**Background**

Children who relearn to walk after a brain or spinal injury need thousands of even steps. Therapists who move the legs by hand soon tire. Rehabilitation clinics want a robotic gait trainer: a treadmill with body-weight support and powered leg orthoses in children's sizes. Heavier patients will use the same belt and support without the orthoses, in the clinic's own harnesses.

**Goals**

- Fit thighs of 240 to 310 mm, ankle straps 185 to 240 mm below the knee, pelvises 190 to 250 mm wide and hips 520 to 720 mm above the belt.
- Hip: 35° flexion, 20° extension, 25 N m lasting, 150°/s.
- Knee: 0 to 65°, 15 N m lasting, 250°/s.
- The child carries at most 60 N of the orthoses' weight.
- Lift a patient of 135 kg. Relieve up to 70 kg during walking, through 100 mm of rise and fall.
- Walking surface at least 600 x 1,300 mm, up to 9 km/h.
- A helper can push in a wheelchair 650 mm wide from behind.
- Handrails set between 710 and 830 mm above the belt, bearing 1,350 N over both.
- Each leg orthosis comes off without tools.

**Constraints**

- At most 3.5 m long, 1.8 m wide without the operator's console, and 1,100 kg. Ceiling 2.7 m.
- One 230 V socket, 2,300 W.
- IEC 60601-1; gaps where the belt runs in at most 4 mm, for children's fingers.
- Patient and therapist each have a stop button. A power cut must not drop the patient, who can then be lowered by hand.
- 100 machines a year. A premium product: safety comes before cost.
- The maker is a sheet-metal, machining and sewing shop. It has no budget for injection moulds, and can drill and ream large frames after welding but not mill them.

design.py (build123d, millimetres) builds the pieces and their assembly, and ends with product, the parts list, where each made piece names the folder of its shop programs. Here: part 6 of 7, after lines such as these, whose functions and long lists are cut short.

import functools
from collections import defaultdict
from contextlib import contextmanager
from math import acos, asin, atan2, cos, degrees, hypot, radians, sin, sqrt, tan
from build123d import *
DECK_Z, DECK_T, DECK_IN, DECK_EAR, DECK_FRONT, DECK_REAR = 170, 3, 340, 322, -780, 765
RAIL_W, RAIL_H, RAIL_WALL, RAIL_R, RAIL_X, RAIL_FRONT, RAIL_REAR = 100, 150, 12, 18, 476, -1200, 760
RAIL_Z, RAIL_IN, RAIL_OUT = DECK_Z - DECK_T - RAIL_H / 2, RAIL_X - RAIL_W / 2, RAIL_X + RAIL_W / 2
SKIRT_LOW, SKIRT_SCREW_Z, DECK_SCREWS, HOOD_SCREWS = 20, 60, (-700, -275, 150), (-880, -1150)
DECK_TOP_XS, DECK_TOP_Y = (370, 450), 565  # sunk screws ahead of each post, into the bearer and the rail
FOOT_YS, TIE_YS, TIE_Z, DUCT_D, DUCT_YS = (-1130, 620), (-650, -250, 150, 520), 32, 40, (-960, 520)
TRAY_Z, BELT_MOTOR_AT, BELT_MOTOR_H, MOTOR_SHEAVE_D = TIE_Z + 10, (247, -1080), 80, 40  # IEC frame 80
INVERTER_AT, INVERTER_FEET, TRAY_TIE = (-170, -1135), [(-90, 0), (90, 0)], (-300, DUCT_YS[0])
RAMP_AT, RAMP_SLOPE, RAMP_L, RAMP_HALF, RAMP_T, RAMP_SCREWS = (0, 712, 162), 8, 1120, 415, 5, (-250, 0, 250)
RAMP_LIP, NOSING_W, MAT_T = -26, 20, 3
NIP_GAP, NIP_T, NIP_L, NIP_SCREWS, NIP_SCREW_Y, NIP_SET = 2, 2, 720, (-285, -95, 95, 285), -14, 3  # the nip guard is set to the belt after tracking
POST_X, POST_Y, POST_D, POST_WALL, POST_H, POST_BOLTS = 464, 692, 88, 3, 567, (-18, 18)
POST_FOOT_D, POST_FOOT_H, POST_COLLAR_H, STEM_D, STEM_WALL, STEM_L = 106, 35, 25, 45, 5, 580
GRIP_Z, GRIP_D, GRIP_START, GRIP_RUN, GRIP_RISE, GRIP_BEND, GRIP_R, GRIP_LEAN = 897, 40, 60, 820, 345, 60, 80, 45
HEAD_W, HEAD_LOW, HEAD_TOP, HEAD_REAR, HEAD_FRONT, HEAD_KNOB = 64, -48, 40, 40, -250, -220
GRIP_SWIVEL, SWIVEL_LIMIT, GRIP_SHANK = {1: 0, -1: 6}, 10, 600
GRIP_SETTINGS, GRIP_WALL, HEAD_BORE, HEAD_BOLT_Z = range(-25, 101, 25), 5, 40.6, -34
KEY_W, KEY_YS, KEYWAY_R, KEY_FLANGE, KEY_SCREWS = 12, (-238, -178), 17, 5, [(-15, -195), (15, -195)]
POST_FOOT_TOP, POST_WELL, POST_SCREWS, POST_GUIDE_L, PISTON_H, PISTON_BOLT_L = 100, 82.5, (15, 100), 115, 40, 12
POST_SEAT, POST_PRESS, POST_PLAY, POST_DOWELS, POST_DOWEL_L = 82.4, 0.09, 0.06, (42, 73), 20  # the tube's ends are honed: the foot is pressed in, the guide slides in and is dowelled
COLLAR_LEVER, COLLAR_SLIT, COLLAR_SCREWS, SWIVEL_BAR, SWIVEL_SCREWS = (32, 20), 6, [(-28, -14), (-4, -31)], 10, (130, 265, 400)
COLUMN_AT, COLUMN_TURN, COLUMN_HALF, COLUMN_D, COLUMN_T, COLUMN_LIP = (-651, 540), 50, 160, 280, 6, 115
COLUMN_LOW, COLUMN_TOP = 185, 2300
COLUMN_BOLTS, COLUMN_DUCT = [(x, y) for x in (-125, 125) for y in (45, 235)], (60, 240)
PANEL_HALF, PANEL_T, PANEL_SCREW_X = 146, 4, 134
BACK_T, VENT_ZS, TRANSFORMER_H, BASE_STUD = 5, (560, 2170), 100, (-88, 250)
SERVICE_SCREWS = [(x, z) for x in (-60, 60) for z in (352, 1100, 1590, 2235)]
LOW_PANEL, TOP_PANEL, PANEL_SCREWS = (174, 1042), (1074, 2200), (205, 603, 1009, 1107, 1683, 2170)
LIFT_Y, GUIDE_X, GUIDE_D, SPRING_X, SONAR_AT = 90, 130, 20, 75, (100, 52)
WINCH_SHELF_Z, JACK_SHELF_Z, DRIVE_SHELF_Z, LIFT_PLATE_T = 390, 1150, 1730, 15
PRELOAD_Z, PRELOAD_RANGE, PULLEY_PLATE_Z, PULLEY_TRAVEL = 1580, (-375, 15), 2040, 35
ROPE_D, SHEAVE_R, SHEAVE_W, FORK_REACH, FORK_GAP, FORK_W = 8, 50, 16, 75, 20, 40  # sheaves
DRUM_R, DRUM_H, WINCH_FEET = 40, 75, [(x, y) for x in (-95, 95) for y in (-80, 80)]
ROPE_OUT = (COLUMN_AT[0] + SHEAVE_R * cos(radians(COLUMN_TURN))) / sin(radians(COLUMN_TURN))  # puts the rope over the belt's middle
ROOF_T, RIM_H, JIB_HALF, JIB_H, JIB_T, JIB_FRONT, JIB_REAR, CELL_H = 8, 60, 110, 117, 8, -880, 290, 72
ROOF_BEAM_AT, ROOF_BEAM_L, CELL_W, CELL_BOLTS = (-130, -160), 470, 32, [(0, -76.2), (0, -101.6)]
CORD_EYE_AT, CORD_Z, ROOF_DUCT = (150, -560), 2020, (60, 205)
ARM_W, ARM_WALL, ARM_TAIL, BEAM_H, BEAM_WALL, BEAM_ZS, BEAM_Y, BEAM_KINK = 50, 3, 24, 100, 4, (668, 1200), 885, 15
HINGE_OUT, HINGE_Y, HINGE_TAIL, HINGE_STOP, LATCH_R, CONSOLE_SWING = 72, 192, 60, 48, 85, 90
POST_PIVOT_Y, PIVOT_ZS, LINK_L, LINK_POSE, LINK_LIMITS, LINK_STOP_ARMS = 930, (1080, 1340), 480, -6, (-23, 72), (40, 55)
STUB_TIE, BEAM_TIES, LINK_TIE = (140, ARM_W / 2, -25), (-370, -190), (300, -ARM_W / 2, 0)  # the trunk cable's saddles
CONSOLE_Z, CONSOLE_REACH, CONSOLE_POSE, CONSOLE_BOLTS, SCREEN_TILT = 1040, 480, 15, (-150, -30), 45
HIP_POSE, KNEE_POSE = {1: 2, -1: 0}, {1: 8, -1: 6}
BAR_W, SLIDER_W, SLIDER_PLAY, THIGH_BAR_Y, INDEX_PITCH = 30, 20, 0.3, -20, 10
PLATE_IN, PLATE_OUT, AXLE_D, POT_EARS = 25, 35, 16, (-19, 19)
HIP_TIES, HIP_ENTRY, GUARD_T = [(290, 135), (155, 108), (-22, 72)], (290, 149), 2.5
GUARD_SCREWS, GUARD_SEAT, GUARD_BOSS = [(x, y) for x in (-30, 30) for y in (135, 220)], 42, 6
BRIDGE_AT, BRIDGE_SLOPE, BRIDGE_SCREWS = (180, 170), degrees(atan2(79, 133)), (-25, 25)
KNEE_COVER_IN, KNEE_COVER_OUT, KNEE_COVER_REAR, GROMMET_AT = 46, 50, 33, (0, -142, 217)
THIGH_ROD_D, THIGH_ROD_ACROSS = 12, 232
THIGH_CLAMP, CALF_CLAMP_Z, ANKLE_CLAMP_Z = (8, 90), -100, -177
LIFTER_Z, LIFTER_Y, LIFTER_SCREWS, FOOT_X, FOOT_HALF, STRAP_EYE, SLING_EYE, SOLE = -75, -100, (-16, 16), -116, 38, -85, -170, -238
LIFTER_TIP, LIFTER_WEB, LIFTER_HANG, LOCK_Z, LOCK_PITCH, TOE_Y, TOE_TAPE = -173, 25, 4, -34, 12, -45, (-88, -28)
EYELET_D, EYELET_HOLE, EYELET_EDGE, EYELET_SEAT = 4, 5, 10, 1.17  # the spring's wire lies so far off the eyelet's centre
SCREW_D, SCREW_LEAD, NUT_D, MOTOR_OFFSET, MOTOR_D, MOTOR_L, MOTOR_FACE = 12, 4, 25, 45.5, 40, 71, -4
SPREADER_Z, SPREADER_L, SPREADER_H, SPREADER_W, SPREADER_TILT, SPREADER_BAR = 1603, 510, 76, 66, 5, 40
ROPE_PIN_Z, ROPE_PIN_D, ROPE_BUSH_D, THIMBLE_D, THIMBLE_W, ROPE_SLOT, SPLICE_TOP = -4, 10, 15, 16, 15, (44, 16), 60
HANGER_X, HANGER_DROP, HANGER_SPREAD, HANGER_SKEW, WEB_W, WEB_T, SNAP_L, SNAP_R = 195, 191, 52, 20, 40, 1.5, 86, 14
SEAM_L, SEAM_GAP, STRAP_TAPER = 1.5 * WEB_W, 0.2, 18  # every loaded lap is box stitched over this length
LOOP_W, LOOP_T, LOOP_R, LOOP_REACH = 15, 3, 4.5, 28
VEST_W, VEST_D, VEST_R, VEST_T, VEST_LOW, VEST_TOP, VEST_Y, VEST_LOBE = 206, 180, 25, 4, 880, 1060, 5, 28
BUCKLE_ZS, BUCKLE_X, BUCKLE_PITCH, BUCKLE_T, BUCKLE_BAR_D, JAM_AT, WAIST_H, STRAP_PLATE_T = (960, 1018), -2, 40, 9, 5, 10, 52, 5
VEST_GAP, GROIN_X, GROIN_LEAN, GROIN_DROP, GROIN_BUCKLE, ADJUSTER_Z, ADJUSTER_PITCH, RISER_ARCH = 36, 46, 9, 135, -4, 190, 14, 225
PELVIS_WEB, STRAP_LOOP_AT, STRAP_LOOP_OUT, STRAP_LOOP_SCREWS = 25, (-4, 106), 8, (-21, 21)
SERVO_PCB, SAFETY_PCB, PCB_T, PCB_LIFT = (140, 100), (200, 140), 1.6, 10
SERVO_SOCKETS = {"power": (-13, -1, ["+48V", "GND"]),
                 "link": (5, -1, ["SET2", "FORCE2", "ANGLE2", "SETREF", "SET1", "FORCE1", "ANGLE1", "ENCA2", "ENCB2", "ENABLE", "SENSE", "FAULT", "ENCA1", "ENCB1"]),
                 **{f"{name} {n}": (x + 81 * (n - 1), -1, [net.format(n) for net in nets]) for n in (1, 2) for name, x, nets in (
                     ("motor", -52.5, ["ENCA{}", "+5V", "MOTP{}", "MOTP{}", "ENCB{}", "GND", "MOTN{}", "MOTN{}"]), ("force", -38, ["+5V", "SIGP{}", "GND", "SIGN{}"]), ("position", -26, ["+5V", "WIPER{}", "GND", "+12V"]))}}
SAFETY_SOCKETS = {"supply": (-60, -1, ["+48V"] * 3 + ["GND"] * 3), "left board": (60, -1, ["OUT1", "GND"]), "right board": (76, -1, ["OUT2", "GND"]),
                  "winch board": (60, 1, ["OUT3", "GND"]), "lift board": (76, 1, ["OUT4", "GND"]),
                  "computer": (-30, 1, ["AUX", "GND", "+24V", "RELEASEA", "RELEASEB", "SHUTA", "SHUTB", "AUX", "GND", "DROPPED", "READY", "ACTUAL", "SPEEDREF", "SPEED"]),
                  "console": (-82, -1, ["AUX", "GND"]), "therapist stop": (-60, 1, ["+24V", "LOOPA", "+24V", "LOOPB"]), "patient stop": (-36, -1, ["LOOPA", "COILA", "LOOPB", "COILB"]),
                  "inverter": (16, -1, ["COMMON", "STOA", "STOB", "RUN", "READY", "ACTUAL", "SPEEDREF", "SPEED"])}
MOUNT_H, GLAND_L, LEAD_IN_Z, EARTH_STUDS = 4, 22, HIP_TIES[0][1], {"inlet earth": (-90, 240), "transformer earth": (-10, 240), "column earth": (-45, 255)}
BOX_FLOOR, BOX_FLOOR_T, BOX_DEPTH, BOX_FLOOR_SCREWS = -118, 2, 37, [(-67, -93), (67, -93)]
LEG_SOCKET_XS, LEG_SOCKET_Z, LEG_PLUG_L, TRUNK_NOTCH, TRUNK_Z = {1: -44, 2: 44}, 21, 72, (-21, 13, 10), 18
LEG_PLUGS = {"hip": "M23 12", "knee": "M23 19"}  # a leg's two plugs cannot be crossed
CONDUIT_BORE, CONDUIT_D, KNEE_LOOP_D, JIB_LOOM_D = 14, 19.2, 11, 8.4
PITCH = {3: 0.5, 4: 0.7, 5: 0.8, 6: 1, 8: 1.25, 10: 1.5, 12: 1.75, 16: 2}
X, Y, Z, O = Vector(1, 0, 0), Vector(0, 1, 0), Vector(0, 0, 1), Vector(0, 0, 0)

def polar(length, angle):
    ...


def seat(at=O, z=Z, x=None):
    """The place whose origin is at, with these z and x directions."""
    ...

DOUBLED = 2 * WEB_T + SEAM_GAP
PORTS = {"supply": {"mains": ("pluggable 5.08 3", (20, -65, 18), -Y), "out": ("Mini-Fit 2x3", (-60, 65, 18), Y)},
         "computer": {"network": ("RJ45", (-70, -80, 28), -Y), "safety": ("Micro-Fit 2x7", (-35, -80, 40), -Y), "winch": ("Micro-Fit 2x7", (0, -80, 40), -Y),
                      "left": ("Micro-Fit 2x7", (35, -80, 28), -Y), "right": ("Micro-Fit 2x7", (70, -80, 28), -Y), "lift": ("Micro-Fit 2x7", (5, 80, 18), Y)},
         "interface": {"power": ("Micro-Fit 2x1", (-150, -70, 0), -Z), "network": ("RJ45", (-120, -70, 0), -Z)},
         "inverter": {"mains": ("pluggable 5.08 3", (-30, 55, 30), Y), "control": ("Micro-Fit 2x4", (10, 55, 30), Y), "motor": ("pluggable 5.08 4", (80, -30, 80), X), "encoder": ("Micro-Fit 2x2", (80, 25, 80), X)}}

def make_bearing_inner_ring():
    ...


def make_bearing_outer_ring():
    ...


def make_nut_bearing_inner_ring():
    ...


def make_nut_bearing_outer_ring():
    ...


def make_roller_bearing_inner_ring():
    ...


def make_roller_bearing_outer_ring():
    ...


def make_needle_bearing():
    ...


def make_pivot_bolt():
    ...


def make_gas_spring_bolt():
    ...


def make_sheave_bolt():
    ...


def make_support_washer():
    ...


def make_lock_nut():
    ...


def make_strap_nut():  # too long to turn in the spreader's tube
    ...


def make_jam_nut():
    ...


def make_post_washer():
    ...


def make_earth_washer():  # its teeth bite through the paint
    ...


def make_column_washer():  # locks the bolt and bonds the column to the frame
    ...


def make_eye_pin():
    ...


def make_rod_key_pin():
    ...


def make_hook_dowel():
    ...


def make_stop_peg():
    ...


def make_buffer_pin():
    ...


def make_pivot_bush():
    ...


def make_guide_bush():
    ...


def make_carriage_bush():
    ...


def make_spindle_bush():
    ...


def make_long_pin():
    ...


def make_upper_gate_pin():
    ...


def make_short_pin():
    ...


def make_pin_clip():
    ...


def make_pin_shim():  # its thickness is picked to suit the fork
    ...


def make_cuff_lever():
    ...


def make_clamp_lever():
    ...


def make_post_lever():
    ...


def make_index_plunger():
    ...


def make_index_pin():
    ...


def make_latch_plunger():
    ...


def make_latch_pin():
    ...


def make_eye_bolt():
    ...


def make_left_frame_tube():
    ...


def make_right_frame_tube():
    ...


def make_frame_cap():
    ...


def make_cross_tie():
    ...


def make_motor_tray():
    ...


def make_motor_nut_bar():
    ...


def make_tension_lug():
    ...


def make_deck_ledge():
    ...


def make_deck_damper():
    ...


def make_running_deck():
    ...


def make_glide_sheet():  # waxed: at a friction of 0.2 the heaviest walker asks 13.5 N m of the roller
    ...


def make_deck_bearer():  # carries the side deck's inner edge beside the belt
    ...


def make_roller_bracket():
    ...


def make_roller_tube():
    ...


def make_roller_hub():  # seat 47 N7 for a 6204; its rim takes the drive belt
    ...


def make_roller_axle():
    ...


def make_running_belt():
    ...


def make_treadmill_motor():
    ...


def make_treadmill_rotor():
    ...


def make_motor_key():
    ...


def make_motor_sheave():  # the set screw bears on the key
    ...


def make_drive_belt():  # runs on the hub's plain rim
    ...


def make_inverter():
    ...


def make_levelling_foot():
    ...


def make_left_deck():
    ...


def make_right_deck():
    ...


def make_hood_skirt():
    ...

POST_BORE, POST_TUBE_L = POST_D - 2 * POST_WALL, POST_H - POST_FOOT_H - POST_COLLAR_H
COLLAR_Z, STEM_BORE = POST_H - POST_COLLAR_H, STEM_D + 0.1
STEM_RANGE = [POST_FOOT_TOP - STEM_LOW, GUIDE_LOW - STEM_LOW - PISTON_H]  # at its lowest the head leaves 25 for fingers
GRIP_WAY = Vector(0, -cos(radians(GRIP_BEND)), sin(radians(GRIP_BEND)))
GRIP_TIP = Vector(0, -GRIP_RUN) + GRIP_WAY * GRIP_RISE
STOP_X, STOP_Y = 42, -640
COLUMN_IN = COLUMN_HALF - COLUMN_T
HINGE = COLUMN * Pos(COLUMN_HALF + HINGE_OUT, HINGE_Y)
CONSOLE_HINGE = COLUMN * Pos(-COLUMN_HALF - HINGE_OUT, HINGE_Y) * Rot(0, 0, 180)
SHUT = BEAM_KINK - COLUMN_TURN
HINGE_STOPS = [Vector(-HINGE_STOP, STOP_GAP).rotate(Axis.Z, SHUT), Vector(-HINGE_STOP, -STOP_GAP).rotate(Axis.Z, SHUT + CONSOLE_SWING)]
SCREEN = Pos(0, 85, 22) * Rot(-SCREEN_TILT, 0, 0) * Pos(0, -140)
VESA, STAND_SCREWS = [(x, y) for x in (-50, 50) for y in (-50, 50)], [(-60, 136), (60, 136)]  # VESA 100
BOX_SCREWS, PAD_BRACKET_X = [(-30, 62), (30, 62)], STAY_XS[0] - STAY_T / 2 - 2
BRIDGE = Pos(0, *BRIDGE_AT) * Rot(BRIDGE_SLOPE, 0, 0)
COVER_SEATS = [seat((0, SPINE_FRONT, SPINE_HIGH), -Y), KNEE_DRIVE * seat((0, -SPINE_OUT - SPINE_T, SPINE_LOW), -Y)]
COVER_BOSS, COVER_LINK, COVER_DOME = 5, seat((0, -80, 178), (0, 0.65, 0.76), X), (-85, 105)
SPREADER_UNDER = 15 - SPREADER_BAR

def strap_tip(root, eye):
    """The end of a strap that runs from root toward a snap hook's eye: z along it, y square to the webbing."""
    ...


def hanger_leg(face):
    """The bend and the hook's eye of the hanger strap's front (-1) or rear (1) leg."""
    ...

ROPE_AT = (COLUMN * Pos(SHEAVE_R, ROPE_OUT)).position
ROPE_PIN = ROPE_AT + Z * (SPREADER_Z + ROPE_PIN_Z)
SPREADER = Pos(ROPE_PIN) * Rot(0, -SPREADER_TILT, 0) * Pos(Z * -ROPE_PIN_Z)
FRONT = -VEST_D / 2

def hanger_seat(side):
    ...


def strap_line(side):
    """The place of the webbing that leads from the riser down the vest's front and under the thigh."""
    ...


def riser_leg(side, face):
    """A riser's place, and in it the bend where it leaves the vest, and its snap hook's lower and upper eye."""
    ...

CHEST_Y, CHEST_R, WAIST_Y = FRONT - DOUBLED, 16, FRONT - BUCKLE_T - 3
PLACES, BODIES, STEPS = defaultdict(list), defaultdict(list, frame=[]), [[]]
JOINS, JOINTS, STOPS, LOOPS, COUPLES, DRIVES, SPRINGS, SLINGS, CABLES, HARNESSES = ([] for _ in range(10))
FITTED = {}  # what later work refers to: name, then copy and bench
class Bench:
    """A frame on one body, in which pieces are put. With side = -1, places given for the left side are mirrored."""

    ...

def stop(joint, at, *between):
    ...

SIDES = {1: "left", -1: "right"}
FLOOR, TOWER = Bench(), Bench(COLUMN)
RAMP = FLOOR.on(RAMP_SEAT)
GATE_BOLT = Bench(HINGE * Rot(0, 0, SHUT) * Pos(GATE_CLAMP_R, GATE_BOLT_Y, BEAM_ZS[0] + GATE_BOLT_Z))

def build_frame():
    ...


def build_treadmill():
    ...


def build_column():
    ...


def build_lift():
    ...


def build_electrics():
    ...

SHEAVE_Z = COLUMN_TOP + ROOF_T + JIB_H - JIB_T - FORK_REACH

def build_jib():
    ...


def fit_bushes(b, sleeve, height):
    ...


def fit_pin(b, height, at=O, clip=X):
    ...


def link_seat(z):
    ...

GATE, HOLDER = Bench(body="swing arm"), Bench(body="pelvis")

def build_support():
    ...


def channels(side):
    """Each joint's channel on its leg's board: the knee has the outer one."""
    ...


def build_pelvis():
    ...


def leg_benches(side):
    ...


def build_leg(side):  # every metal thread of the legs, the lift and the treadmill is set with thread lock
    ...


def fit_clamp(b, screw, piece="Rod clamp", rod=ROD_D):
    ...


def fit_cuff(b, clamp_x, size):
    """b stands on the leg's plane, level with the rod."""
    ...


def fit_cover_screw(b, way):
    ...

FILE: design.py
def dress_leg(side):
    name, (hip, _, knee, shank, ankle) = SIDES[side], leg_benches(side)
    fit_clamp(knee.on(Pos(PLATE_OUT, *THIGH_CLAMP)), 25, "Thigh rod clamp", THIGH_ROD_D)
    for way, half in ((-1, "inner"), (1, "outer")):
        cover = f"{name.capitalize()} {half} knee cover"
        if way < 0:
            with knee.group(cover.lower(), -X):
                knee.put(cover)
                knee.on(COVER_LINK).put("Cover link", way=X)
                fit_cover_screw(knee.on(COVER_LINK), way)
        else:
            knee.put(cover, way=X)
        for spot in COVER_SEATS + [COVER_LINK] * (way > 0):
            fit_cover_screw(knee.on(spot), way)
        if way < 0:
            knee.put("Knee grommet", GROMMET_AT, way=X, tag=f"{name} grommet")
            wire_leg(side)
    hip.put(f"{name.capitalize()} hip guard", way=Vector(0, 0.8, -0.6), travel=40)
    hip.screws("Cap", 4, 12, -Z, *[(*at, GUARD_SEAT - GUARD_BOSS) for at in GUARD_SCREWS], travel=40)
    hip.put(f"{name.capitalize()} hip cover", way=X, travel=100)
    for y in BRIDGE_SCREWS:
        hip.on(BRIDGE).put("Cover washer", (0, y, COVER_BOSS - 1), way=Z, travel=15)
    hip.on(BRIDGE).screws("Button", 5, 12, Z, *[(0, y, COVER_BOSS) for y in BRIDGE_SCREWS])
    hip.put("Hip pad", (-PLATE_OUT, 12, 45), -X, Y, way=-X, glue=FITTED[f"{name} hip inner plate"][0])
    loop = hip.on(seat((-PLATE_OUT, *STRAP_LOOP_AT), -X))
    loop.put("Strap loop", way=Z, tag=f"{name} strap loop")
    loop.screws("Button", 4, 10, Z, *[(x, 0, 2) for x in STRAP_LOOP_SCREWS])
    arm = shank.on(Pos(Z * LIFTER_Z))
    arm.put("Lifter arm", way=-Y)
    arm.screws("Button", 4, 10, -Y, *[(0, -BAR_W / 2 - 6, z) for z in LIFTER_SCREWS])
    fit_cuff(knee.on(Pos(0, *THIGH_CLAMP)), PLATE_OUT, "Thigh")
    for b, z, size, screw in ((shank, CALF_CLAMP_Z, "Calf", 20), (ankle, ANKLE_CLAMP_Z, "Ankle", 25)):
        fit_clamp(b.on(Pos(BAR_W / 2, 0, z)), screw)
        fit_cuff(b.on(Pos(Z * z)), BAR_W / 2, size)
    foot = arm.on(Pos(FOOT_X, LIFTER_Y, -7))
    with foot.group(f"{name} foot lifter", -Y, 160):
        bar = arm.put("Lifter bar", (0, LIFTER_Y, -7), x=X)
        toe, base = foot.put("Toe strap", in_place="tied", tie=bar), LIFTER_HANG + WEB_T / 2
        foot.put("Toe hook tape", way=X, sew=toe)
        foot.put("Toe cap", way=-Y, sew=toe)
        sling = foot.put("Forefoot sling", Y * LIFTER_HANG, way=Y, sew=toe)
        foot.put("Instep strap", Y * LIFTER_HANG, way=Y, sew=sling)
        foot.put("Heel strap", Y * LIFTER_HANG, way=Y, sew=sling)
        for x in (-FOOT_HALF, FOOT_HALF):
            lock = foot.put("Ladder lock", (x, base, LOCK_Z), X * side, -Z, way=-Y)
            foot.put("Lifter loop", X * x, in_place="threaded", sew=lock)
            strap = foot.put("Lifter strap", (x, base), in_place="threaded", tie=lock)
            eyelets = [foot.put("Eyelet", (x, LIFTER_HANG, z), out, way=out, travel=10, stake=cloth) for z, out, cloth in ((STRAP_EYE, Y, strap), (SLING_EYE, X, sling))]
            foot.put("Lifter spring", (x, LIFTER_HANG, STRAP_EYE - EYELET_SEAT), way=-Y, snap=eyelets)  # through its hooks' gates
        arm.screws("Button", 4, 6, Z, (LIFTER_TIP, LIFTER_Y, -7))  # its head keeps the loops on the bar
    arm.screws("Cap", 4, 20, -Z, (-6, LIFTER_Y, -13), (6, LIFTER_Y, -13))
    box = FITTED[f"{name} board"][1].on(Pos(Z * -PCB_LIFT))
    box.put("Board cover", way=Z)
    box.screws("Cap", 4, 12, Z, *[(x, y, 4) for x, y in BOX_SCREWS])


def build_handrail(side):
    name, b = SIDES[side], FLOOR.on(Pos(side * POST_X, POST_Y, DECK_Z))
    turn = -side * GRIP_SWIVEL[side]
    head = b.on(Pos(Z * (GRIP_Z - DECK_Z)) * Rot(0, 0, turn), f"{name} rail head")
    with b.group(f"{name} post", Z):
        foot = b.put("Post foot")
        b.put("Post tube", Z * POST_FOOT_H, way=Z, travel=70, press=foot)
    b.several("Post washer", [(0, y, POST_WELL) for y in POST_BOLTS], travel=POST_H)
    b.screws("Cap", 12, 100, Z, *[(0, y, POST_WELL + 2.5) for y in POST_BOLTS], travel=POST_H)
    bar = b.put("Swivel bar", Y * (POST_BORE / 2 - 0.31), way=Z, travel=460)
    b.screws("Button", 6, 12, Y, *[(0, POST_D / 2, z) for z in SWIVEL_SCREWS])
    b.put("Post gas rod", Z * POST_WELL, way=Z, travel=POST_H)
    head.put("Post gas cylinder", Z * HEAD_BOLT_Z, also=True)
    with head.group(head.body, Z, 700):
        stem = head.put("Post stem", Z * HEAD_TOP)
        piston = head.put("Stem piston", Z * (HEAD_TOP - STEM_L), way=-Z)
        head.put("Piston bolt", (0, -STEM_D / 2 - PISTON_BOLT_L, HEAD_TOP - STEM_L + PISTON_H / 2), -Y, way=-Y)
        guide = b.put("Post guide", Z * COLLAR_Z, way=Z, travel=360)
        collar = b.put("Post collar", Z * COLLAR_Z, way=Z, travel=240)
        b.screws("Cap", 8, 30, Z, *[(*at, POST_H - 10) for at in COLLAR_SCREWS])
        body = head.put("Post head", way=Z, travel=100, press=stem)
    b.several("Post dowel", [(0, POST_D / 2, COLLAR_Z - z) for z in POST_DOWELS], Y, press=guide)
    b.screws("Button", 6, 12, Y, *[(0, POST_D / 2, COLLAR_Z - z) for z in POST_SCREWS])
    head.screws("Button", 10, 60, Y, (0, HEAD_REAR, HEAD_BOLT_Z))  # through the stem and the gas spring's eye
    head.put("Stem plug", Z * HEAD_TOP, way=Z, press=stem)
    head.put("Head plug", Y * HEAD_REAR, Y, way=Y, press=body)
    pinch = Vector(*COLLAR_LEVER, COLLAR_Z + POST_COLLAR_H / 2)
    b.put("Post lever", pinch, Y, -Z, way=[Y * 70, X * (side * -160), Y * -400], body=f"{name} post lever")
    rail = head.on(Pos(0, -GRIP_START) * Rot(0, -side * GRIP_LEAN, 0), f"{name} handrail")
    with rail.group(rail.body, -Y, 200):
        tube = rail.put("Rail shank")
        grip = rail.put("Handrail", way=-Y, weld=tube)
        rail.put("Handrail plug", GRIP_TIP, GRIP_WAY, way=GRIP_WAY, press=grip)
        if side < 0:
            s = head.on(Pos(0, STOP_Y), rail.body)
            s.put("Stop clamp", way=Y, travel=-STOP_Y, clamp=tube)
            s.put("Stop button", (STOP_X, 0, -37), way=Z, tag="patient stop")
            s.put("Stop button nut", (STOP_X, 0, -40), -Z, way=-Z)
            s.screws("Cap", 4, 20, Z, (-31, 0, 7))
            s.put("Clamp nut", (-31, 0, -7), -Z, way=-Z)
    key = head.put("Rail key", way=-Z)
    head.screws("Button", 5, 16, -Z, *[(*at, HEAD_LOW - KEY_FLANGE) for at in KEY_SCREWS])
    knob = head.put("Wing knob", (0, HEAD_KNOB, -KEYWAY_R - 40), -Z, way=-Z, body=f"{name} wing knob")
    b.joint(f"{name} post lever", "screw", f"{name} post lever", pinch, Y, [0, 12 * 360], pitch=PITCH[10], comes_out=True)
    head.joint(f"{name} wing knob", "screw", f"{name} wing knob", (0, HEAD_KNOB, HEAD_LOW), -Z, [0, 32 * 360], pitch=PITCH[8], comes_out=True)
    swivel, reach = [-SWIVEL_LIMIT - turn, SWIVEL_LIMIT - turn], [STEM_D / 2 - GRIP_START, GRIP_SETTINGS[-1]]
    b.joint(f"{name} rail height", "turn-slide", head.body, Z * POST_H, Z, {"slide": STEM_RANGE, "turn": swivel}, after={f"{name} post lever": 360}, holds_by=[collar, stem])
    head.joint(f"{name} rail length", "slide", rail.body, Y * HEAD_KNOB, -Y, reach, after={f"{name} wing knob": 1080}, holds_by=[knob, tube])
    for rise, angle, out, end, catch in zip(STEM_RANGE, swivel, reach, (foot, guide), (stem, key)):
        stop(f"{name} rail height.slide", rise, piston, end)
        stop(f"{name} rail height.turn", angle, piston, bar)
        stop(f"{name} rail length", out, tube, catch)


def build_decks():
    b = FLOOR
    with RAMP.group("ramp", Z, 40):
        ramp = RAMP.put("Ramp")
        with RAMP.group("nip guard", -Z, 20):
            guard = RAMP.put("Nip guard")
            RAMP.several("Clinch nut", [(x, NIP_SCREW_Y, -RAMP_T - NIP_T) for x in NIP_SCREWS], -Z, press=guard)
        RAMP.put("Ramp nosing", way=Z)
        RAMP.screws("Countersunk", 4, 12, Z, *[(x, NIP_SCREW_Y, MAT_T) for x in NIP_SCREWS])
    RAMP.screws("Countersunk", 5, 20, Z, *[(x, 30) for x in RAMP_SCREWS])
    RAMP.put("Ramp mat", way=Z, glue=ramp)
    for side, name in SIDES.items():
        b.put(f"{name.capitalize()} deck", way=Z, travel=160)
        b.screws("Button", 6, 12, X * side, *[(side * (RAIL_OUT + DECK_T), y, SKIRT_SCREW_Z) for y in DECK_SCREWS])
        b.screws("Countersunk", 4, 8, Z, *[(side * x, DECK_TOP_Y, DECK_Z) for x in DECK_TOP_XS])
        build_handrail(side)


def close_up():
    b = FLOOR
    with b.group("hood", Z, 220):
        skirt = b.put("Hood skirt")
        for piece in ("Hood nose", "Hood top"):
            b.put(piece, way=Z, weld=skirt)
    for side in SIDES:
        b.screws("Button", 6, 12, X * side, *[(side * (RAIL_OUT + DECK_T), y, SKIRT_SCREW_Z) for y in HOOD_SCREWS])
    for piece in ("Lower panel", "Upper panel"):
        TOWER.put(piece, way=-Y, travel=15)
    spots = [Vector(x, -PANEL_T, z) for x in (-PANEL_SCREW_X, PANEL_SCREW_X) for z in PANEL_SCREWS]
    TOWER.several("Panel washer", spots, -Y, travel=10)
    TOWER.screws("Button", 5, 12, -Y, *[at - Y for at in spots])
    TOWER.put("Service cover", Y * (COLUMN_D + BACK_T), way=Y)
    TOWER.screws("Button", 4, 6, Y, *[(x, COLUMN_D + BACK_T + 2, z) for x, z in SERVICE_SCREWS])


def build_console():
    hinge = Bench(CONSOLE_HINGE * Pos(Z * CONSOLE_Z))
    b = hinge.on(Rot(0, 0, SHUT + CONSOLE_POSE), "console")
    with b.group("console arm", X, 120):
        arm = b.put("Console arm", tag="console arm")
        for out, reach in ((-X, HINGE_TAIL), (X, CONSOLE_REACH)):
            b.put("Arm cap", out * reach, x=out, way=out, weld=arm)
        fit_bushes(b, b.put("Short sleeve", way=Z, travel=70, weld=arm), ARM_W)
    fit_pin(hinge, ARM_W)
    limits = [-CONSOLE_POSE, CONSOLE_SWING - CONSOLE_POSE]
    for angle, at in zip(limits, HINGE_STOPS):
        stop("console", angle, arm, fit_pin(hinge, ARM_W, at))
    hinge.joint("console", "hinge", b.body, O, Z, limits, holds_by="hand")
    t = b.on(Pos(CONSOLE_REACH, 0, -ARM_W / 2))
    with t.group("console tray", -Z, 40):
        t.several("Console cheek", [X * -201.5, X * 201.5], weld=t.put("Console tray"))
    t.screws("Cap", 6, 16, Z, *[(x, 0, ARM_WALL) for x in CONSOLE_BOLTS], travel=60)
    with t.group("screen", Z, 60):
        t.put("Screen stand")
        t.on(SCREEN).put("Interface pc", way=Z, tag="interface")
        t.on(SCREEN).screws("Button", 4, 10, -Z, *[(x, y, -3) for x, y in VESA])
    t.screws("Button", 6, 16, Z, *[(x, y, 3) for x, y in STAND_SCREWS])
    t.several("Lock nut", [(x, y, -4) for x, y in STAND_SCREWS + [(x, 0) for x in CONSOLE_BOLTS]], -Z)
    t.put("Keyboard", Y * 214, way=Z, rests="Console tray-1")


ROPE_END = ROPE_PIN + Z * SPLICE_TOP


def hook_on(b, strap, hook):
    """The loop at a strap's tip, which b stands on; it goes in through the hook's gate."""
    loop = b.put("Hook loop", way=Z, sew=strap, snap=hook)
    out = Y if b.way(Y).Y < 0 else -Y
    b.put("Loop seam", out * (WEB_T / 2 + LOOP_T) + Z * (2 - STRAP_TAPER - SEAM_L / 2), out, way=out, travel=10, sew=loop)

def build_harness():
    b = Bench(SPREADER, "spreader")
    v, hooks = Bench(Pos(0, VEST_Y), b.body), {}
    with b.group("spreader and harness", Z, 560):
        bar = b.put("Spreader bar", Z * (SPREADER_UNDER + SPREADER_BAR / 2))
        eye = Bench(seat(ROPE_PIN, -Y), b.body)
        with b.group("rope eye", Z):
            eye.put("Rope eye", in_place="wound", linked=eye.put("Rope thimble"))
        for side in SIDES:
            eye.put("Rope pin bush", Z * (side * SPREADER_BAR / 2), Z * side, way=Z * side, press=bar)
        eye.put("Rope pin", Z * (SPREADER_BAR / 2), way=Z)
        eye.put("Terminal nut", Z * (-SPREADER_BAR / 2), -Z, way=-Z)
        for side in SIDES:
            h = Bench(hanger_seat(side), b.body)
            strap = h.put("Hanger strap", way=-Z)
            h.put("Strap plate", Z * -WEB_T, way=-Z)
            h.put("Strap nut", Z * 4, way=X, travel=100)
            h.screws("Button", 8, 25, -Z, Z * -(WEB_T + STRAP_PLATE_T))
            for face in (-1, 1):
                place, root, _, top = riser_leg(side, face)
                hooks[side, face] = Bench(place * seat(top, (top - root).normalized()), b.body).put("Snap hook", x=X * side, way=Y * face)
                hook_on(h.on(strap_tip(*hanger_leg(face * side))), strap, hooks[side, face])
        foam = [b.put("Spreader foam", x=X * side, way=Z, glue=bar) for side in SIDES]
        panels = [b.put("Spreader top", Z * (SPREADER_H / 2), way=Z, glue=foam)]
        for side in SIDES:
            panels.append(b.put("Spreader cover", x=X * side, in_place="wound", glue=foam, sew=panels[0]))
        for side in SIDES:
            b.put("Spreader end", X * (side * (SPREADER_L - 1) / 2), way=X * side, sew=panels)
        # the harness is sewn flat and then wrapped round the patient
        vest, uprights, straps = v.put("Harness vest", in_place="wound"), [], []
        for side, name in SIDES.items():
            leg = Bench(strap_line(side), b.body)
            v.put("Hip wing", Z * VEST_LOW, x=X * side, way=-Z, sew=vest)
            v.put("Groin wing", (0, FRONT + 1.5 * VEST_T, VEST_LOW), x=X * side, way=-Z, sew=vest)
            adjuster, buckle = leg.put("Strap adjuster", (0, FRONT, ADJUSTER_Z), -X, Z, way=-Y), leg.put("Buckle", (0, FRONT, GROIN_BUCKLE), X, -Z, way=-Y)
            uprights.append(leg.put("Front strap", in_place="threaded", sew=vest, tie=[adjuster, buckle]))
            leg.put("Groin pad", in_place="wound", sew=leg.put("Groin strap", in_place="threaded", sew=vest, tie=buckle))
            for face, piece, join in ((-1, f"{name.capitalize()} front riser", {"tie": adjuster}), (1, "Rear riser", {"sew": vest})):
                place, *ends, _ = riser_leg(side, face)
                r = Bench(place, b.body)
                hook_on(r.on(strap_tip(*ends)), r.put(piece, in_place="threaded", **join), hooks[side, face])
        for z in BUCKLE_ZS:
            buckle = v.put("Buckle", (BUCKLE_X, CHEST_Y, z), way=-Y)
            straps.append(v.put("Chest strap", Z * z, in_place="threaded", sew=[vest, *uprights], tie=buckle))
            v.put("Chest seam", (BUCKLE_X - BUCKLE_PITCH - 27, CHEST_Y - DOUBLED, z), -Y, way=-Y, travel=4, sew=straps[-1])
        waist = v.put("Waist band", Z * (VEST_LOW - 5), in_place="wound", sew=vest)
        for piece in ("Waist hook tape", "Waist flap"):
            v.put(piece, (0, WAIST_Y, VEST_LOW - 5), way=-Z, sew=waist)
        for side in SIDES:
            v.put("Pelvis clip", (side * (VEST_W / 2 + WEB_T), STRAP_LOOP_AT[0] - VEST_Y, BUCKLE_ZS[0]), X * side, way=X * side, sew=straps[0])
    for side, name in SIDES.items():
        hip = Bench(body=f"{name} carrier", side=side)
        SLINGS.append([hip.put("Pelvis strap", Y * STRAP_LOOP_AT[0], x=X, in_place="threaded", tie=FITTED[f"{name} strap loop"][0]), hip.body, b.body])
    FLOOR.joint("hoist", "cord", b.body, ROPE_AT + Z * (SHEAVE_Z - CELL_H), -Z)
    COUPLES.append({"follows": "hoist", "drive": "winch", "ratio": radians(DRUM_R), "drum": "Winch drum-1"})  # it also moves twice as far as the pulley, and turns the sheaves
    moving, r = PULLEY_PLATE_Z + FORK_REACH, SHEAVE_R
    way = [("frame", (-r, LIFT_Y + 2 * r, WINCH_SHELF_Z + DRUM_H), Z), ("frame", (-r, LIFT_Y + 2 * r, SHEAVE_Z), Z), ("frame", (-r, LIFT_Y + r, SHEAVE_Z + r), -Y), ("frame", (-r, LIFT_Y, SHEAVE_Z), -Z),
           ("pulley plate", (-r, LIFT_Y, moving), -Z), ("pulley plate", (0, LIFT_Y, moving - r), X), ("pulley plate", (r, LIFT_Y, moving), Z),
           ("frame", (r, LIFT_Y, SHEAVE_Z), Z), ("frame", (r, LIFT_Y - r, SHEAVE_Z + r), -Y), ("frame", (r, ROPE_OUT + r, SHEAVE_Z - CELL_H + r), -Y), ("frame", (r, ROPE_OUT, SHEAVE_Z - CELL_H), -Z)]
    CABLES.append({"d": ROPE_D, "finish": "#ecdcd4 fabric", "through": [[body, TOWER.point(at), TOWER.way(to)] for body, at, to in way]})
    CABLES.append({**CABLES[-1], "through": [["frame", ROPE_AT + Z * (SHEAVE_Z - CELL_H), -Z], [b.body, ROPE_END, -Z]]})


# ================================================================ wiring
# free lengths between ends and holds, in the order of each harness's runs
CUT_LENGTHS = {
    "trunk": [330, 320, 430, 178, 220, 385, 280, 195, 75, 335, 60, 340, 270, 175, 75, 330, 60, 360],
    "left knee": [240, 145, 180, 310, 185, 59, 190, 115, 165, 12, 130], "right knee": [240, 145, 180, 310, 185, 59, 190, 115, 165, 12, 130], "48 V feed": [250],
    "winch board feed": [205], "computer feed": [450], "winch link": [445], "lift link": [190], "therapist stop": [150], "preload motor": [345, 370, 415],
    "preload sensor": [230], "pulley sensor": [265, 180], "lift motor": [310], "lift force": [405], "lift board feed": [250, 365, 325],
    "winch": [270, 285, 300, 285, 300, 205], "jib": [190, 165, 445, 425, 205, 835, 280, 295], "console": [180, 375, 240, 240, 285, 335, 340],
    "patient stop": [255, 385, 315, 1140], "mains": [115], "inlet earth": [115], "transformer earth": [160], "column earth": [100], "supply feed": [270, 150],
    "treadmill": [245, 275, 385, 285, 2190, 137, 175, 210], "treadmill motor": [205], "treadmill encoder": [160], "left hip": [280, 79, 135, 155, 12, 70],
    "left hip socket": [55, 55], "right hip": [280, 79, 135, 155, 12, 70], "right hip socket": [55, 55], "left knee socket": [55, 55, 60, 130],
    "right knee socket": [55, 55, 55, 100],
}
COLOURS = "white brown green yellow grey pink blue red black violet orange white-green brown-green white-yellow".split()  # the first ten as in DIN 47100
KINDS = {"motor": ("2x0.5 screened robot cable, grey", 5.5), "encoder": ("4x0.14 screened robot cable, grey", 4.4), "force": ("4x0.14 screened robot cable, grey", 4.4),
         "position": ("3x0.14 screened robot cable, grey", 4), "link": ("14x0.14 screened robot cable, grey", 6.5), "power": ("2x0.75 robot cable, grey", 5.6),
         "hoist power": ("2x1.5 cable", 6.8), "hoist motor": ("4x0.5 screened cable", 6.2)}
SERVO_AMPS, WINCH_AMPS, PRELOAD_AMPS = 3.2, 6.5, 5.2  # at the motors' rated power
MAINS = [["L2", "1", "1", "brown", 5], ["N2", "2", "2", "blue", 5], ["PE", "3", "3", "green-yellow", 0]]


class Loom:
    """A harness, laid after the last of its mounts."""

    def __init__(self, name):
        self.lengths = iter(CUT_LENGTHS.get(name, ()))
        self.plan = {"name": name, "after": STEPS[0][-1]["put"][0], "ends": {}, "holds": {}, "runs": [], "wires": [], "cables": []}
        self.nets = {}
        HARNESSES.append(self.plan)

    def socket(self, board, name):
        table, end = SAFETY_SOCKETS if board == "safety" else SERVO_SOCKETS, f"{board} {name} plug"
        self.plan["ends"][end] = {"board": FITTED[f"{board} board"][0], "ref": f"J{list(table).index(name) + 1}", "out": Z * table[name][1], "keyed": "numbered sleeves", "fitted_in_place": True}
        self.nets[end] = table[name][2]
        return end

    def end(self, unit, by, at, out, row=X, name="", **more):
        copy, b = FITTED[unit]
        end = f"{unit} {name}".strip()
        self.plan["ends"][end] = {"on": copy, "by": by, "at": b.point(at), "out": b.way(Vector(out).normalized()), "row": b.way(row), **more}
        return end

    def port(self, unit, name):
        by, at, out = PORTS[unit][name]
        return self.end(unit, by, at, out, seat(O, out).x_axis.direction, name, keyed="numbered sleeves", fitted_in_place=True)

    def hold(self, b, at, along, **how):
        name = f"h{len(self.plan['holds']) + 1}"
        self.plan["holds"][name] = {**how, "at": b.point(at), "along": b.way(Vector(along).normalized())}
        return name

    def tie(self, b, on, at, up, along, d, way=None, screwed=False):
        """A mount on the copy, and a tie round a bundle of diameter d. Where the cable flexes the mount is screwed on."""
        piece = "Tie saddle" if screwed else "Tie mount" if "plate" in on else "Large tie mount"
        mount = self.plan["after"] = b.put(piece, at, up, along, way=way or up, travel=20, glue=[] if screwed else on)
        if screwed:
            self.plan["after"], = b.screws("Button", 3, 8, up, Vector(at) + up)
        return self.hold(b, Vector(at) + up * (MOUNT_H + d / 2), along, tie=mount)

    def riser(self, side, y, z, d, lane=190):
        return self.tie(TOWER, f"Column {'rear' if side > 0 else 'front'} side-1", (side * COLUMN_IN, y, z), X * -side, Z, d, [X * (side * -8), Y * (lane - y), X * (side * -40), Z * (820 - z), Y * -300] if y > 100 else [X * (side * -50), Y * -200])

    def gland(self, name):
        copy, b = FITTED[f"{name} gland"]
        return self.hold(b, Z * GLAND_L / 2, Z, by=copy)

    def bush(self, b, on, at, out, way):
        """A rubber bush in a duct's hole, which grips the conduit."""
        self.plan["after"] = b.put("Duct bush", at, out, way=way, travel=30, press=on)
        return self.hold(b, at, out, by=self.plan["after"])

    def run(self, *via, **more):
        way = []
        for stop_or_point in via[:-1]:
            way += [stop_or_point, next(self.lengths, 0)] if isinstance(stop_or_point, str) else [stop_or_point]
        self.plan["runs"].append({"via": way + [via[-1]], **more})

    def cable(self, kind, d, start, end, cores):
        self.plan["cables"].append({"kind": kind, "d": d, "from": start, "to": end, **({"cores": cores} if cores else {"amps": 0.1})})

    def straight(self, kind, start, end, without="", amps=0.05, motor_amps=SERVO_AMPS):
        """From a board's socket, pin to pin. A motor and its encoder have a screened cable each; the hoist's motors take two pins a pole."""
        drive, signals, nets, doubled = [], [], self.nets[start], kind == "hoist motor"
        for k, net in enumerate(nets):
            far, motor = self.nets.get(end, nets)[k], net.startswith("MOT")
            cores = drive if motor else signals
            if net != without and (doubled or not motor or net != nets[k - 1]):
                cores.append([net if far == net else f"{net}>{far}", str(k + 1), str(k + 1), COLOURS[len(cores)], motor_amps / (1 + doubled) if motor else amps])
        self.cable(*KINDS.get(kind, kind), start, end, drive or signals)
        if drive:
            self.cable(*KINDS["encoder"], start, end, signals)


def leg_contacts(side, joint):
    """The contacts of a leg's plug from 1 on: board socket, its pin, net and cable. The hip's potentiometer lies on the knee cables' way."""
    own, contacts = channels(side)[joint], []
    for kind, channel in [("motor", own), ("force", own)] + [("position", n) for n in channels(side).values() if joint == "knee"]:
        nets = SERVO_SOCKETS[f"{kind} {channel}"][2]
        for net in sorted(set(nets) - {"+12V"}, key=lambda net: (not net.startswith("MOT"), net != "GND", net)):  # the motor's pair first, and ground next to it
            contacts.append((f"{kind} {channel}", nets.index(net) + 1, net, ("encoder" if kind == "motor" and not net.startswith("MOT") else kind, channel)))
    return contacts


def wire_leg_socket(side, joint):
    name, contacts = SIDES[side], leg_contacts(side, joint)
    w = Loom(f"{name} {joint} socket")
    end = w.end(f"{name} {joint} socket", "lead", Z * -10, -Z)
    starts = {socket: w.socket(name, socket) for socket, *_ in contacts}
    for k, (socket, pin, net, (kind, _)) in enumerate(contacts):
        size, amps = ("AWG20", SERVO_AMPS) if kind == "motor" else ("AWG26", 0.05)
        w.plan["wires"].append([net, f"{starts[socket]}.{pin}", f"{end}.{k + 1}", f"{size} {COLOURS[k % len(COLOURS)]}", amps])
    for start in starts.values():
        w.run(start, end)


def plug_in(w, side, joint, ends):
    """A leg's plug, and its cables to the ends. All screens go to the plug's shell."""
    name = f"{SIDES[side]} {joint} socket"
    socket = FITTED[name][1]
    w.plan["after"] = socket.put(f"{joint.capitalize()} plug", way=Z, travel=80)
    start = w.end(name, LEG_PLUGS[joint], Z * LEG_PLUG_L, Z, drawn=w.plan["after"])
    for cable, end in ends.items():
        cores = [(k, net) for k, (_, _, net, within) in enumerate(leg_contacts(side, joint), 1) if within == cable]
        first = 3 if cable[0] == "encoder" else 1  # the motor's leads are its unit's 1 and 2
        w.cable(*KINDS[cable[0]], start, end, [[net, str(k), str(first + n), COLOURS[n], SERVO_AMPS if cable[0] == "motor" else 0.05] for n, (k, net) in enumerate(cores)])
    return start


def force_leads(w, side, joint, b, at, along, toward):
    """The cable's jacket ends beside the drive, and fine wires follow the sensor's stroke."""
    sensor = w.end(f"{SIDES[side]} {joint} force", "lead", (toward * 8.5, -8.5, 12), (toward, -1, 0.6) if joint == "knee" else (0.3 * toward, -1, -0.4), Z)
    w.plan["ends"]["jacket"] = {"by": "strip", "body": b.body, "at": b.point(at), "along": b.way(along)}
    nets = [net for _, _, net, (kind, _) in leg_contacts(side, joint) if kind == "force"]
    w.plan["wires"] += [[net, f"jacket.{k}", f"{sensor}.{k}", f"AWG28 silicone {COLOURS[k - 1]}", 0.02] for k, net in enumerate(nets, 1)]
    return sensor


def wire_leg(side):
    name, (hip, _, knee, _, _) = SIDES[side], leg_benches(side)
    hip_plate, knee_plate = FITTED[f"{name} hip plate"][0], FITTED[f"{name} knee plate"][0]
    outer, inner = channels(side).values()
    beside = MOUNT_H + KINDS["force"][1] / 2

    def angle_lead(w, joint, toward):
        way = polar(1, toward * side)
        return w.end(f"{name} {joint} angle", "lead", way * 14 + Z * 6, way, Z)

    for joint in LEG_PLUGS:
        wire_leg_socket(side, joint)

    w = Loom(f"{name} hip")
    saddle, on_saddle = FITTED[f"{name} hip saddle"]
    motor = w.end(f"{name} hip motor", "lead", (-side * 9, 0, MOTOR_L + 10), (0, 0.15, 1))
    force = force_leads(w, side, "hip", hip, (PLATE_IN - beside, 60, 35), -Y, -side)
    entry = w.hold(on_saddle, Z * (MOUNT_H + 5), X, tie=saddle)
    ties = [w.tie(hip, hip_plate, (PLATE_IN, y, z), -X, (0, -1, fall), 4.4, [X * -4, Z * -30, Y * 60]) for y, z, fall in ((215, 52, -0.75), (72, 35, 0))]
    plug = plug_in(w, side, "hip", {("motor", inner): motor, ("encoder", inner): motor, ("force", inner): "jacket"})
    w.run(plug, hip.point((-40, 400, 100)), hip.point((10, 330, 160)), entry, motor)
    w.run(entry, ties[0], hip.point((PLATE_IN - beside, 150, 33)), ties[1], "jacket")
    w.run("jacket", force, cover="twisted")

    w = Loom(f"{name} knee")
    motor, hip_angle, knee_angle = w.end(f"{name} knee motor", "lead", (0, -10, MOTOR_L + 10), Z), angle_lead(w, "hip", 50), angle_lead(w, "knee", 135)
    force = force_leads(w, side, "knee", knee, (PLATE_OUT + beside, -130, 56), -Z, side)
    rear, middle, front = (w.tie(hip, hip_plate, (PLATE_OUT, y, z), X, (0, -1, fall), d, screwed=True) for (y, z), fall, d in zip(HIP_TIES, (-0.2, -0.3, -0.35), (12, 12, KNEE_LOOP_D)))
    plug = plug_in(w, side, "knee", {("motor", outer): motor, ("encoder", outer): motor, ("force", outer): "jacket", ("position", outer): knee_angle, ("position", inner): hip_angle})
    top = w.hold(knee, GROMMET_AT, (0.3, 0, -1), by=FITTED[f"{name} grommet"][0])
    w.run(plug, hip.point((20, 390, 85)), rear, middle, front, hip.point((-5, -125, 85)), hip.point((-42, -155, 60)), top)
    w.run(middle, hip_angle)
    w.run(top, motor)
    w.run(top, knee.point((32, -128, 130)), w.tie(knee, knee_plate, (PLATE_OUT, -108, 52), X, (0, 0.8, -0.6), 4), knee_angle)
    w.run(top, knee.point((28, -146, 135)), w.tie(knee, knee_plate, (PLATE_OUT, -130, 68), X, -Z, 4.4), "jacket")
    w.run("jacket", knee.point((34, -100, 10)), force, cover="twisted")


def wire_trunk():
    w, c, link, d = Loom("trunk"), TOWER.point, Bench(link_seat(PIVOT_ZS[0]), "lower link"), 15.2
    high, low, gland = w.riser(1, 255, 1420, 13), w.riser(1, 255, 1100, 13), w.gland("trunk")
    stub = w.tie(GATE.on(HINGE * Rot(0, 0, SHUT)), "Swing stub-2", Vector(STUB_TIE) + Z * BEAM_ZS[1], Y, (1, 0, 1.3), d, screwed=True)
    beam = w.tie(GATE, "Swing beam-2", (BEAM_TIES[0], BEAM_Y + ARM_W / 2, BEAM_ZS[1]), Y, (1, 0, -0.2), d, screwed=True)
    under = w.tie(GATE, "Swing beam-2", (BEAM_TIES[1], BEAM_Y, BEAM_ZS[1] - BEAM_H / 2), -Z, (0.6, -0.8, 0), d, [Z * -10, Y * 200], screwed=True)
    fan = w.tie(link, "Lower link-1", LINK_TIE, -Y, (1, 0, -0.35), d, [Y * -10, Z * -300], screwed=True)
    w.run(high, low, c((90, 170, 940)), gland)
    w.run(gland, c((290, 130, 980)), stub, beam, Vector(-255, 928, 1145), under, fan, cover="grey braid")
    for name in SIDES.values():
        feed, card, power, signals = w.socket("safety", f"{name} board"), w.port("computer", name), w.socket(name, "power"), w.socket(name, "link")
        w.straight("power", feed, power, amps=2 * SERVO_AMPS)
        w.straight("link", signals, card)
        w.run(feed, gland)
        w.run(card, high)
        for plug, socket in ((power, "power"), (signals, "link")):
            (grommet, box), x = FITTED[f"{name} trunk grommet"], SERVO_SOCKETS[socket][0]
            w.run(plug, w.hold(box, (x, BOX_FLOOR + BOX_FLOOR_T / 2, TRUNK_Z), -Y, by=grommet), box.point((x + (40 if name == "left" else -40), -175, 85)), fan)


def jumper(name, kind, socket, end, *points, **more):
    """One cable in the column, from a board's socket to end(w)."""
    w = Loom(name)
    start, finish = w.socket(*socket), end(w)
    w.straight(kind, start, finish, **more)
    w.run(start, *map(TOWER.point, points), finish)


def wire_column():
    c = TOWER.point
    jumper("48 V feed", ("6x1.5 cable", 9.4), ("safety", "supply"), lambda w: w.port("supply", "out"), amps=7)
    jumper("winch board feed", "hoist power", ("safety", "winch board"), lambda w: w.socket("winch", "power"), amps=WINCH_AMPS)
    jumper("computer feed", ("14x0.25 cable", 7.2), ("safety", "computer"), lambda w: w.port("computer", "safety"), (-16, 222, 1260), (-22, 222, 1420), amps=0.5)
    jumper("winch link", "link", ("winch", "link"), lambda w: w.port("computer", "winch"), (8, 228, 1232), (8, 192, 1280), (0, 215, 1450))
    jumper("lift link", "link", ("lift", "link"), lambda w: w.port("computer", "lift"))
    jumper("therapist stop", ("4x0.25 cable", 4.8), ("safety", "therapist stop"), lambda w: w.end("therapist stop", "screw", Z * -22, -Z), (-75, 240, 1185))
    jumper("preload sensor", "position", ("lift", "position 2"), lambda w: w.end("preload sensor", "lead", Z * 25, Z), without="+5V")
    jumper("lift motor", "motor", ("lift", "motor 1"), lambda w: w.end("lift motor", "lead", (0, -10, MOTOR_L + 10), Z), (-30, 262, 1850), (25, 225, 1790), (18, 170, 1754))
    jumper("lift force", "force", ("lift", "force 1"), lambda w: w.end("lift force", "lead", (0, 12, 12), Y), (-8, 175, 1915), (-22, 222, 1840))

    w = Loom("pulley sensor")
    start, end = w.socket("lift", "position 1"), w.end("pulley sensor", "lead", Z * 25, Z)
    w.straight("position", start, end, "+5V")
    w.run(start, w.riser(-1, 215, DRIVE_SHELF_Z, 4), c((-125, 180, 1650)), end)

    w = Loom("lift board feed")
    start, end = w.socket("safety", "lift board"), w.socket("lift", "power")
    w.straight("hoist power", start, end, amps=SERVO_AMPS + PRELOAD_AMPS)
    w.run(start, w.riser(1, 205, 1330, 6.8), w.riser(1, 205, 1680, 6.8), c((50, 235, 1820)), end)

    w = Loom("preload motor")
    start, end = w.socket("lift", "motor 2"), w.end("preload motor", "lead", (24, 32, -150), Y)
    w.straight("hoist motor", start, end, motor_amps=PRELOAD_AMPS)
    w.run(start, c((-60, 262, 1790)), w.riser(-1, 245, 1660, 10.6), w.riser(-1, 205, 1300, 10.6), c((-40, 205, 1080)), end)  # tied well behind the hoist rope

    w = Loom("winch")
    high, low = w.riser(-1, 232, 1050, 10.6), w.riser(-1, 232, 800, 10.6)
    motor, switch = w.end("winch", "lead", (10, -20, 265), -X, Y), w.end("drum switch", "lead", Z * 18, Z)
    for kind, end in (("hoist motor", motor), ("position", switch)):
        start = w.socket("winch", f"{kind.split()[-1]} 1")
        w.straight(kind, start, end, "+5V" * (kind == "position"), motor_amps=WINCH_AMPS)
        w.run(start, c((-100, 232, 1170)), high)  # in front of the hatch's edge
    w.run(high, low, c((-100, 160, 680)), motor)
    w.run(low, w.riser(-1, 45, 600, 4), c((-85, 20, 485)), switch)

    w = Loom("jib")
    ties = [w.riser(1, 230, z, JIB_LOOM_D) for z in (1290, 1720, 2130)]
    fork = w.hold(TOWER, (0, -560, COLUMN_TOP + ROOF_T + 5), -Y)
    cell, switch = w.end("load cell", "lead", (-CELL_W / 2, -40, CELL_W / 2), (-1, 1, 0), Z), w.end("top switch", "lead", Z * -22, -Z)
    for kind, end, x in (("force", cell, 92), ("position", switch, 100)):
        start = w.socket("winch", f"{kind} 2")
        w.straight(kind, start, end, "+5V" * (kind == "position"))
        w.run(start, c((x, 248, 1130 + x)), ties[0])
    w.run(*ties)
    duct = w.hold(TOWER, (*ROOF_DUCT, COLUMN_TOP), Z, by=FITTED["roof bush"][0])
    w.run(ties[-1], duct, c((30, 170, COLUMN_TOP + 55)), c((6, 100, COLUMN_TOP + 30)), c((4, 0, COLUMN_TOP + 14)), fork)
    w.run(fork, cell)
    w.run(fork, c((-12, ROPE_OUT + 40, COLUMN_TOP + 55)), switch)

    w, arm = Loom("console"), FITTED["console arm"][1]
    feed, power, card, net = w.socket("safety", "console"), w.port("interface", "power"), w.port("computer", "network"), w.port("interface", "network")
    w.straight(("2x0.5 cable", 5), feed, power, amps=1.3)
    w.cable("Cat6 flexible patch cable", 5.5, card, net, None)
    gland, tie = w.gland("console"), w.tie(arm, "Console arm-1", (160, 0, -ARM_W / 2), -Z, (1, -0.4, 0), 11.1)
    w.run(card, w.riser(-1, 255, 1400, 5.5), w.riser(-1, 255, 1040, 5.5), c((-100, 225, 915)), gland)
    w.run(feed, gland)
    w.run(gland, tie, cover="braid")
    for end in (power, net):
        w.run(tie, arm.point((290, -100, 10)), end)

    w = Loom("patient stop")
    start, end, gland = w.socket("safety", "patient stop"), w.end("patient stop", "lead", Z * -8, -Z), w.gland("lead")
    w.straight(("4x0.25 cable", 4.8), start, end)
    w.run(start, w.riser(-1, 255, 810, 4.8), w.riser(-1, 255, 440, 4.8), c((-138, 200, 320)), c((-122, 128, 255)), gland)
    w.run(gland, Vector(-620, 200, 330), end, cover="conduit 8")


def wire_mains():
    c, panel = TOWER.point, "Back panel-1"

    def terminal(w, name, angle):
        return w.end("transformer", "lead", polar(62, angle) + Z * TRANSFORMER_H, Z, polar(1, angle + 90), name)

    def stud(w, name):
        return w.end(name, "ring M5", O, Y, Z)

    w = Loom("mains")
    inlet, primary = w.end("inlet", "spade 6.3", (8, 0, 30), Z, pitch=14), terminal(w, "primary", 150)
    w.plan["wires"] += [[net, f"{inlet}.{pin}", f"{primary}.{pin}", f"1.5 mm2 {colour}", 10] for pin, net, colour in ((1, "L", "brown"), (2, "N", "blue"))]
    w.run(inlet, primary)
    w = Loom("inlet earth")
    ends = w.end("inlet", "spade 6.3", (-20, 0, 30), Z), stud(w, "inlet earth")
    w.plan["wires"].append(["PE", *[f"{end}.1" for end in ends], "1.5 mm2 green-yellow"])
    w.run(ends[0], c((-86, 222, 300)), ends[1])
    w = Loom("transformer earth")
    ends = terminal(w, "screen", 110), stud(w, "transformer earth")
    w.plan["wires"].append(["PE", *[f"{end}.1" for end in ends], "1.5 mm2 green-yellow"])
    w.run(ends[0], c((-16, 224, 315)), ends[1])
    w = Loom("column earth")
    ends = w.end("column earth", "ring M5", O, -Y, Z), w.end("base earth", "ring M5", O, X, Z)
    w.plan["wires"].append(["PE", *[f"{end}.1" for end in ends], "1.5 mm2 green-yellow"])
    w.run(*ends)

    w = Loom("supply feed")
    start, end = terminal(w, "supply", 75), w.port("supply", "mains")
    w.cable("3x1.5 cable", 7.1, start, end, MAINS)
    w.run(start, c((18, 258, 370)), w.tie(TOWER, panel, (20, COLUMN_D, 500), -Y, Z, 7.1, [Y * -10, Z * 80, X * -100, Y * -350]), end)

    w = Loom("treadmill")
    start, signals, power, control = terminal(w, "inverter", 30), w.socket("safety", "inverter"), w.port("inverter", "mains"), w.port("inverter", "control")
    w.cable("3x1.5 cable", 7.1, start, power, MAINS)
    w.straight(("8x0.14 screened cable", 5.4), signals, control)
    foot = w.bush(TOWER, "Column base-1", (*COLUMN_DUCT, COLUMN_LOW), Z, [Z * 130, Y * -300])
    outlet = w.bush(FLOOR, "Right frame tube-1", (-RAIL_IN, DUCT_YS[0], RAIL_Z), X, X)
    tray = w.tie(FLOOR, "Motor tray-1", (*TRAY_TIE, TRAY_Z), Z, X, CONDUIT_D, screwed=True)
    w.run(start, c((57, 198, 332)), foot)
    w.run(signals, c((85, 235, 895)), w.riser(1, 255, 810, 5.4), w.riser(1, 255, 440, 5.4, 196), foot)
    w.run(foot, c((*COLUMN_DUCT, 140)), c((52, 160, 60)), Vector(-580, DUCT_YS[1] + 20, RAIL_Z - 10), Vector(-RAIL_X, DUCT_YS[1] - 10, RAIL_Z), Vector(-RAIL_X, DUCT_YS[1] - 130, 50),
          *[Vector(-RAIL_X, y, 39) for y in range(300, -741, -260)], Vector(-RAIL_X - 15, DUCT_YS[0] + 40, RAIL_Z - 10), outlet, tray, cover=f"conduit {CONDUIT_BORE}")
    w.run(tray, power)
    w.run(tray, control)

    for name, kind, d, at, cores in (("motor", "4x1.5 screened cable", 8.5, (-130, -98, 80), (("U", "brown", 4.5), ("V", "black", 4.5), ("W", "grey", 4.5), ("PE", "green-yellow", 0))),
                                     ("encoder", "4x0.14 screened cable", 4.4, (-175, -30, 80), [(net, colour, 0.05) for net, colour in zip(("+5V", "A", "B", "GND"), COLOURS)])):
        w = Loom(f"treadmill {name}")
        start, end = w.port("inverter", name), w.end("treadmill motor", "lead", at, -X, Y)
        w.cable(kind, d, start, end, [[net, str(k), str(k), colour, amps] for k, (net, colour, amps) in enumerate(cores, 1)])
        w.run(start, end)


# ================================================================ the whole machine
def build_machine():
    build_frame()
    build_treadmill()
    build_column()
    build_lift()
    build_electrics()
    build_support()
    build_pelvis()
    for side in SIDES:
        build_leg(side)
    build_console()
    wire_trunk()
    for side in SIDES:
        dress_leg(side)
    build_jib()
    build_decks()
    wire_column()
    wire_mains()
    close_up()
    build_harness()


def copies(piece, shape):
    return [place * shape for place in PLACES[piece]]


def stride(phase):
    """The joints' values at one of six moments of a gait cycle."""
    hips, knees, move = (28, 14, -4, -16, 4, 28), (6, 16, 10, 26, 62, 40), {}
    for side, name in SIDES.items():
        k = (phase + 3 * (side < 0)) % 6
        move.update({f"{name} hip": hips[k] - HIP_POSE[side], f"{name} knee": knees[k] - KNEE_POSE[side]})
    bounce = phase % 3 == 2
    return {**move, "parallelogram": 2 + 2 * bounce, "pulley": -8 * bounce, "belt roller": 130 * (phase + 1)}


if __name__ == "__main__":
    build_machine()
    assembly = Compound(children=[
        *copies("Bearing inner ring", make_bearing_inner_ring()),  # Bearing inner ring
        *copies("Bearing outer ring", make_bearing_outer_ring()),  # Bearing outer ring
        *copies("Nut bearing inner ring", make_nut_bearing_inner_ring()),  # Nut bearing inner ring
        *copies("Nut bearing outer ring", make_nut_bearing_outer_ring()),  # Nut bearing outer ring
        *copies("Roller bearing inner ring", make_roller_bearing_inner_ring()),  # Roller bearing inner ring
        *copies("Roller bearing outer ring", make_roller_bearing_outer_ring()),  # Roller bearing outer ring
        *copies("Needle bearing", make_needle_bearing()),  # Needle bearing
        *copies("Pivot bolt", make_pivot_bolt()),  # Pivot bolt
        *copies("Gas spring bolt", make_gas_spring_bolt()),  # Gas spring bolt
        *copies("Sheave bolt", make_sheave_bolt()),  # Sheave bolt
        *copies("Support washer", make_support_washer()),  # Support washer
        *copies("Lock nut", make_lock_nut()),  # Lock nut
        *copies("Strap nut", make_strap_nut()),  # Strap nut
        *copies("Jam nut", make_jam_nut()),  # Jam nut
        *copies("Post washer", make_post_washer()),  # Post washer
        *copies("Earth washer", make_earth_washer()),  # Earth washer
        *copies("Column washer", make_column_washer()),  # Column washer
        *copies("Eye pin", make_eye_pin()),  # Eye pin
        *copies("Rod key pin", make_rod_key_pin()),  # Rod key pin
        *copies("Hook dowel", make_hook_dowel()),  # Hook dowel
        *copies("Stop peg", make_stop_peg()),  # Stop peg
        *copies("Buffer pin", make_buffer_pin()),  # Buffer pin
        *copies("Pivot bush", make_pivot_bush()),  # Pivot bush
        *copies("Guide bush", make_guide_bush()),  # Guide bush
        *copies("Carriage bush", make_carriage_bush()),  # Carriage bush
        *copies("Spindle bush", make_spindle_bush()),  # Spindle bush
        *copies("Long pin", make_long_pin()),  # Long pin
        *copies("Upper gate pin", make_upper_gate_pin()),  # Upper gate pin
        *copies("Short pin", make_short_pin()),  # Short pin
        *copies("Pin clip", make_pin_clip()),  # Pin clip
        *copies("Pin shim", make_pin_shim()),  # Pin shim
        *copies("Cuff lever", make_cuff_lever()),  # Cuff lever
        *copies("Clamp lever", make_clamp_lever()),  # Clamp lever
        *copies("Post lever", make_post_lever()),  # Post lever
        *copies("Index plunger", make_index_plunger()),  # Index plunger
        *copies("Index pin", make_index_pin()),  # Index pin
        *copies("Latch plunger", make_latch_plunger()),  # Latch plunger
        *copies("Latch pin", make_latch_pin()),  # Latch pin
        *copies("Eye bolt", make_eye_bolt()),  # Eye bolt
        *copies("Left frame tube", make_left_frame_tube()),  # Left frame tube
        *copies("Right frame tube", make_right_frame_tube()),  # Right frame tube
        *copies("Frame cap", make_frame_cap()),  # Frame cap
        *copies("Cross tie", make_cross_tie()),  # Cross tie
        *copies("Motor tray", make_motor_tray()),  # Motor tray
        *copies("Motor nut bar", make_motor_nut_bar()),  # Motor nut bar
        *copies("Tension lug", make_tension_lug()),  # Tension lug
        *copies("Deck ledge", make_deck_ledge()),  # Deck ledge
        *copies("Deck damper", make_deck_damper()),  # Deck damper
        *copies("Running deck", make_running_deck()),  # Running deck
        *copies("Glide sheet", make_glide_sheet()),  # Glide sheet
        *copies("Deck bearer", make_deck_bearer()),  # Deck bearer
        *copies("Roller bracket", make_roller_bracket()),  # Roller bracket
        *copies("Roller tube", make_roller_tube()),  # Roller tube
        *copies("Roller hub", make_roller_hub()),  # Roller hub
        *copies("Roller axle", make_roller_axle()),  # Roller axle
        *copies("Running belt", make_running_belt()),  # Running belt
        *copies("Treadmill motor", make_treadmill_motor()),  # Treadmill motor
        *copies("Treadmill rotor", make_treadmill_rotor()),  # Treadmill rotor
        *copies("Motor key", make_motor_key()),  # Motor key

        *copies("Motor sheave", make_motor_sheave()),  # Motor sheave
        *copies("Drive belt", make_drive_belt()),  # Drive belt
        *copies("Inverter", make_inverter()),  # Inverter
        *copies("Levelling foot", make_levelling_foot()),  # Levelling foot
        *copies("Left deck", make_left_deck()),  # Left deck
        *copies("Right deck", make_right_deck()),  # Right deck
        *copies("Hood skirt", make_hood_skirt()),  # Hood skirt
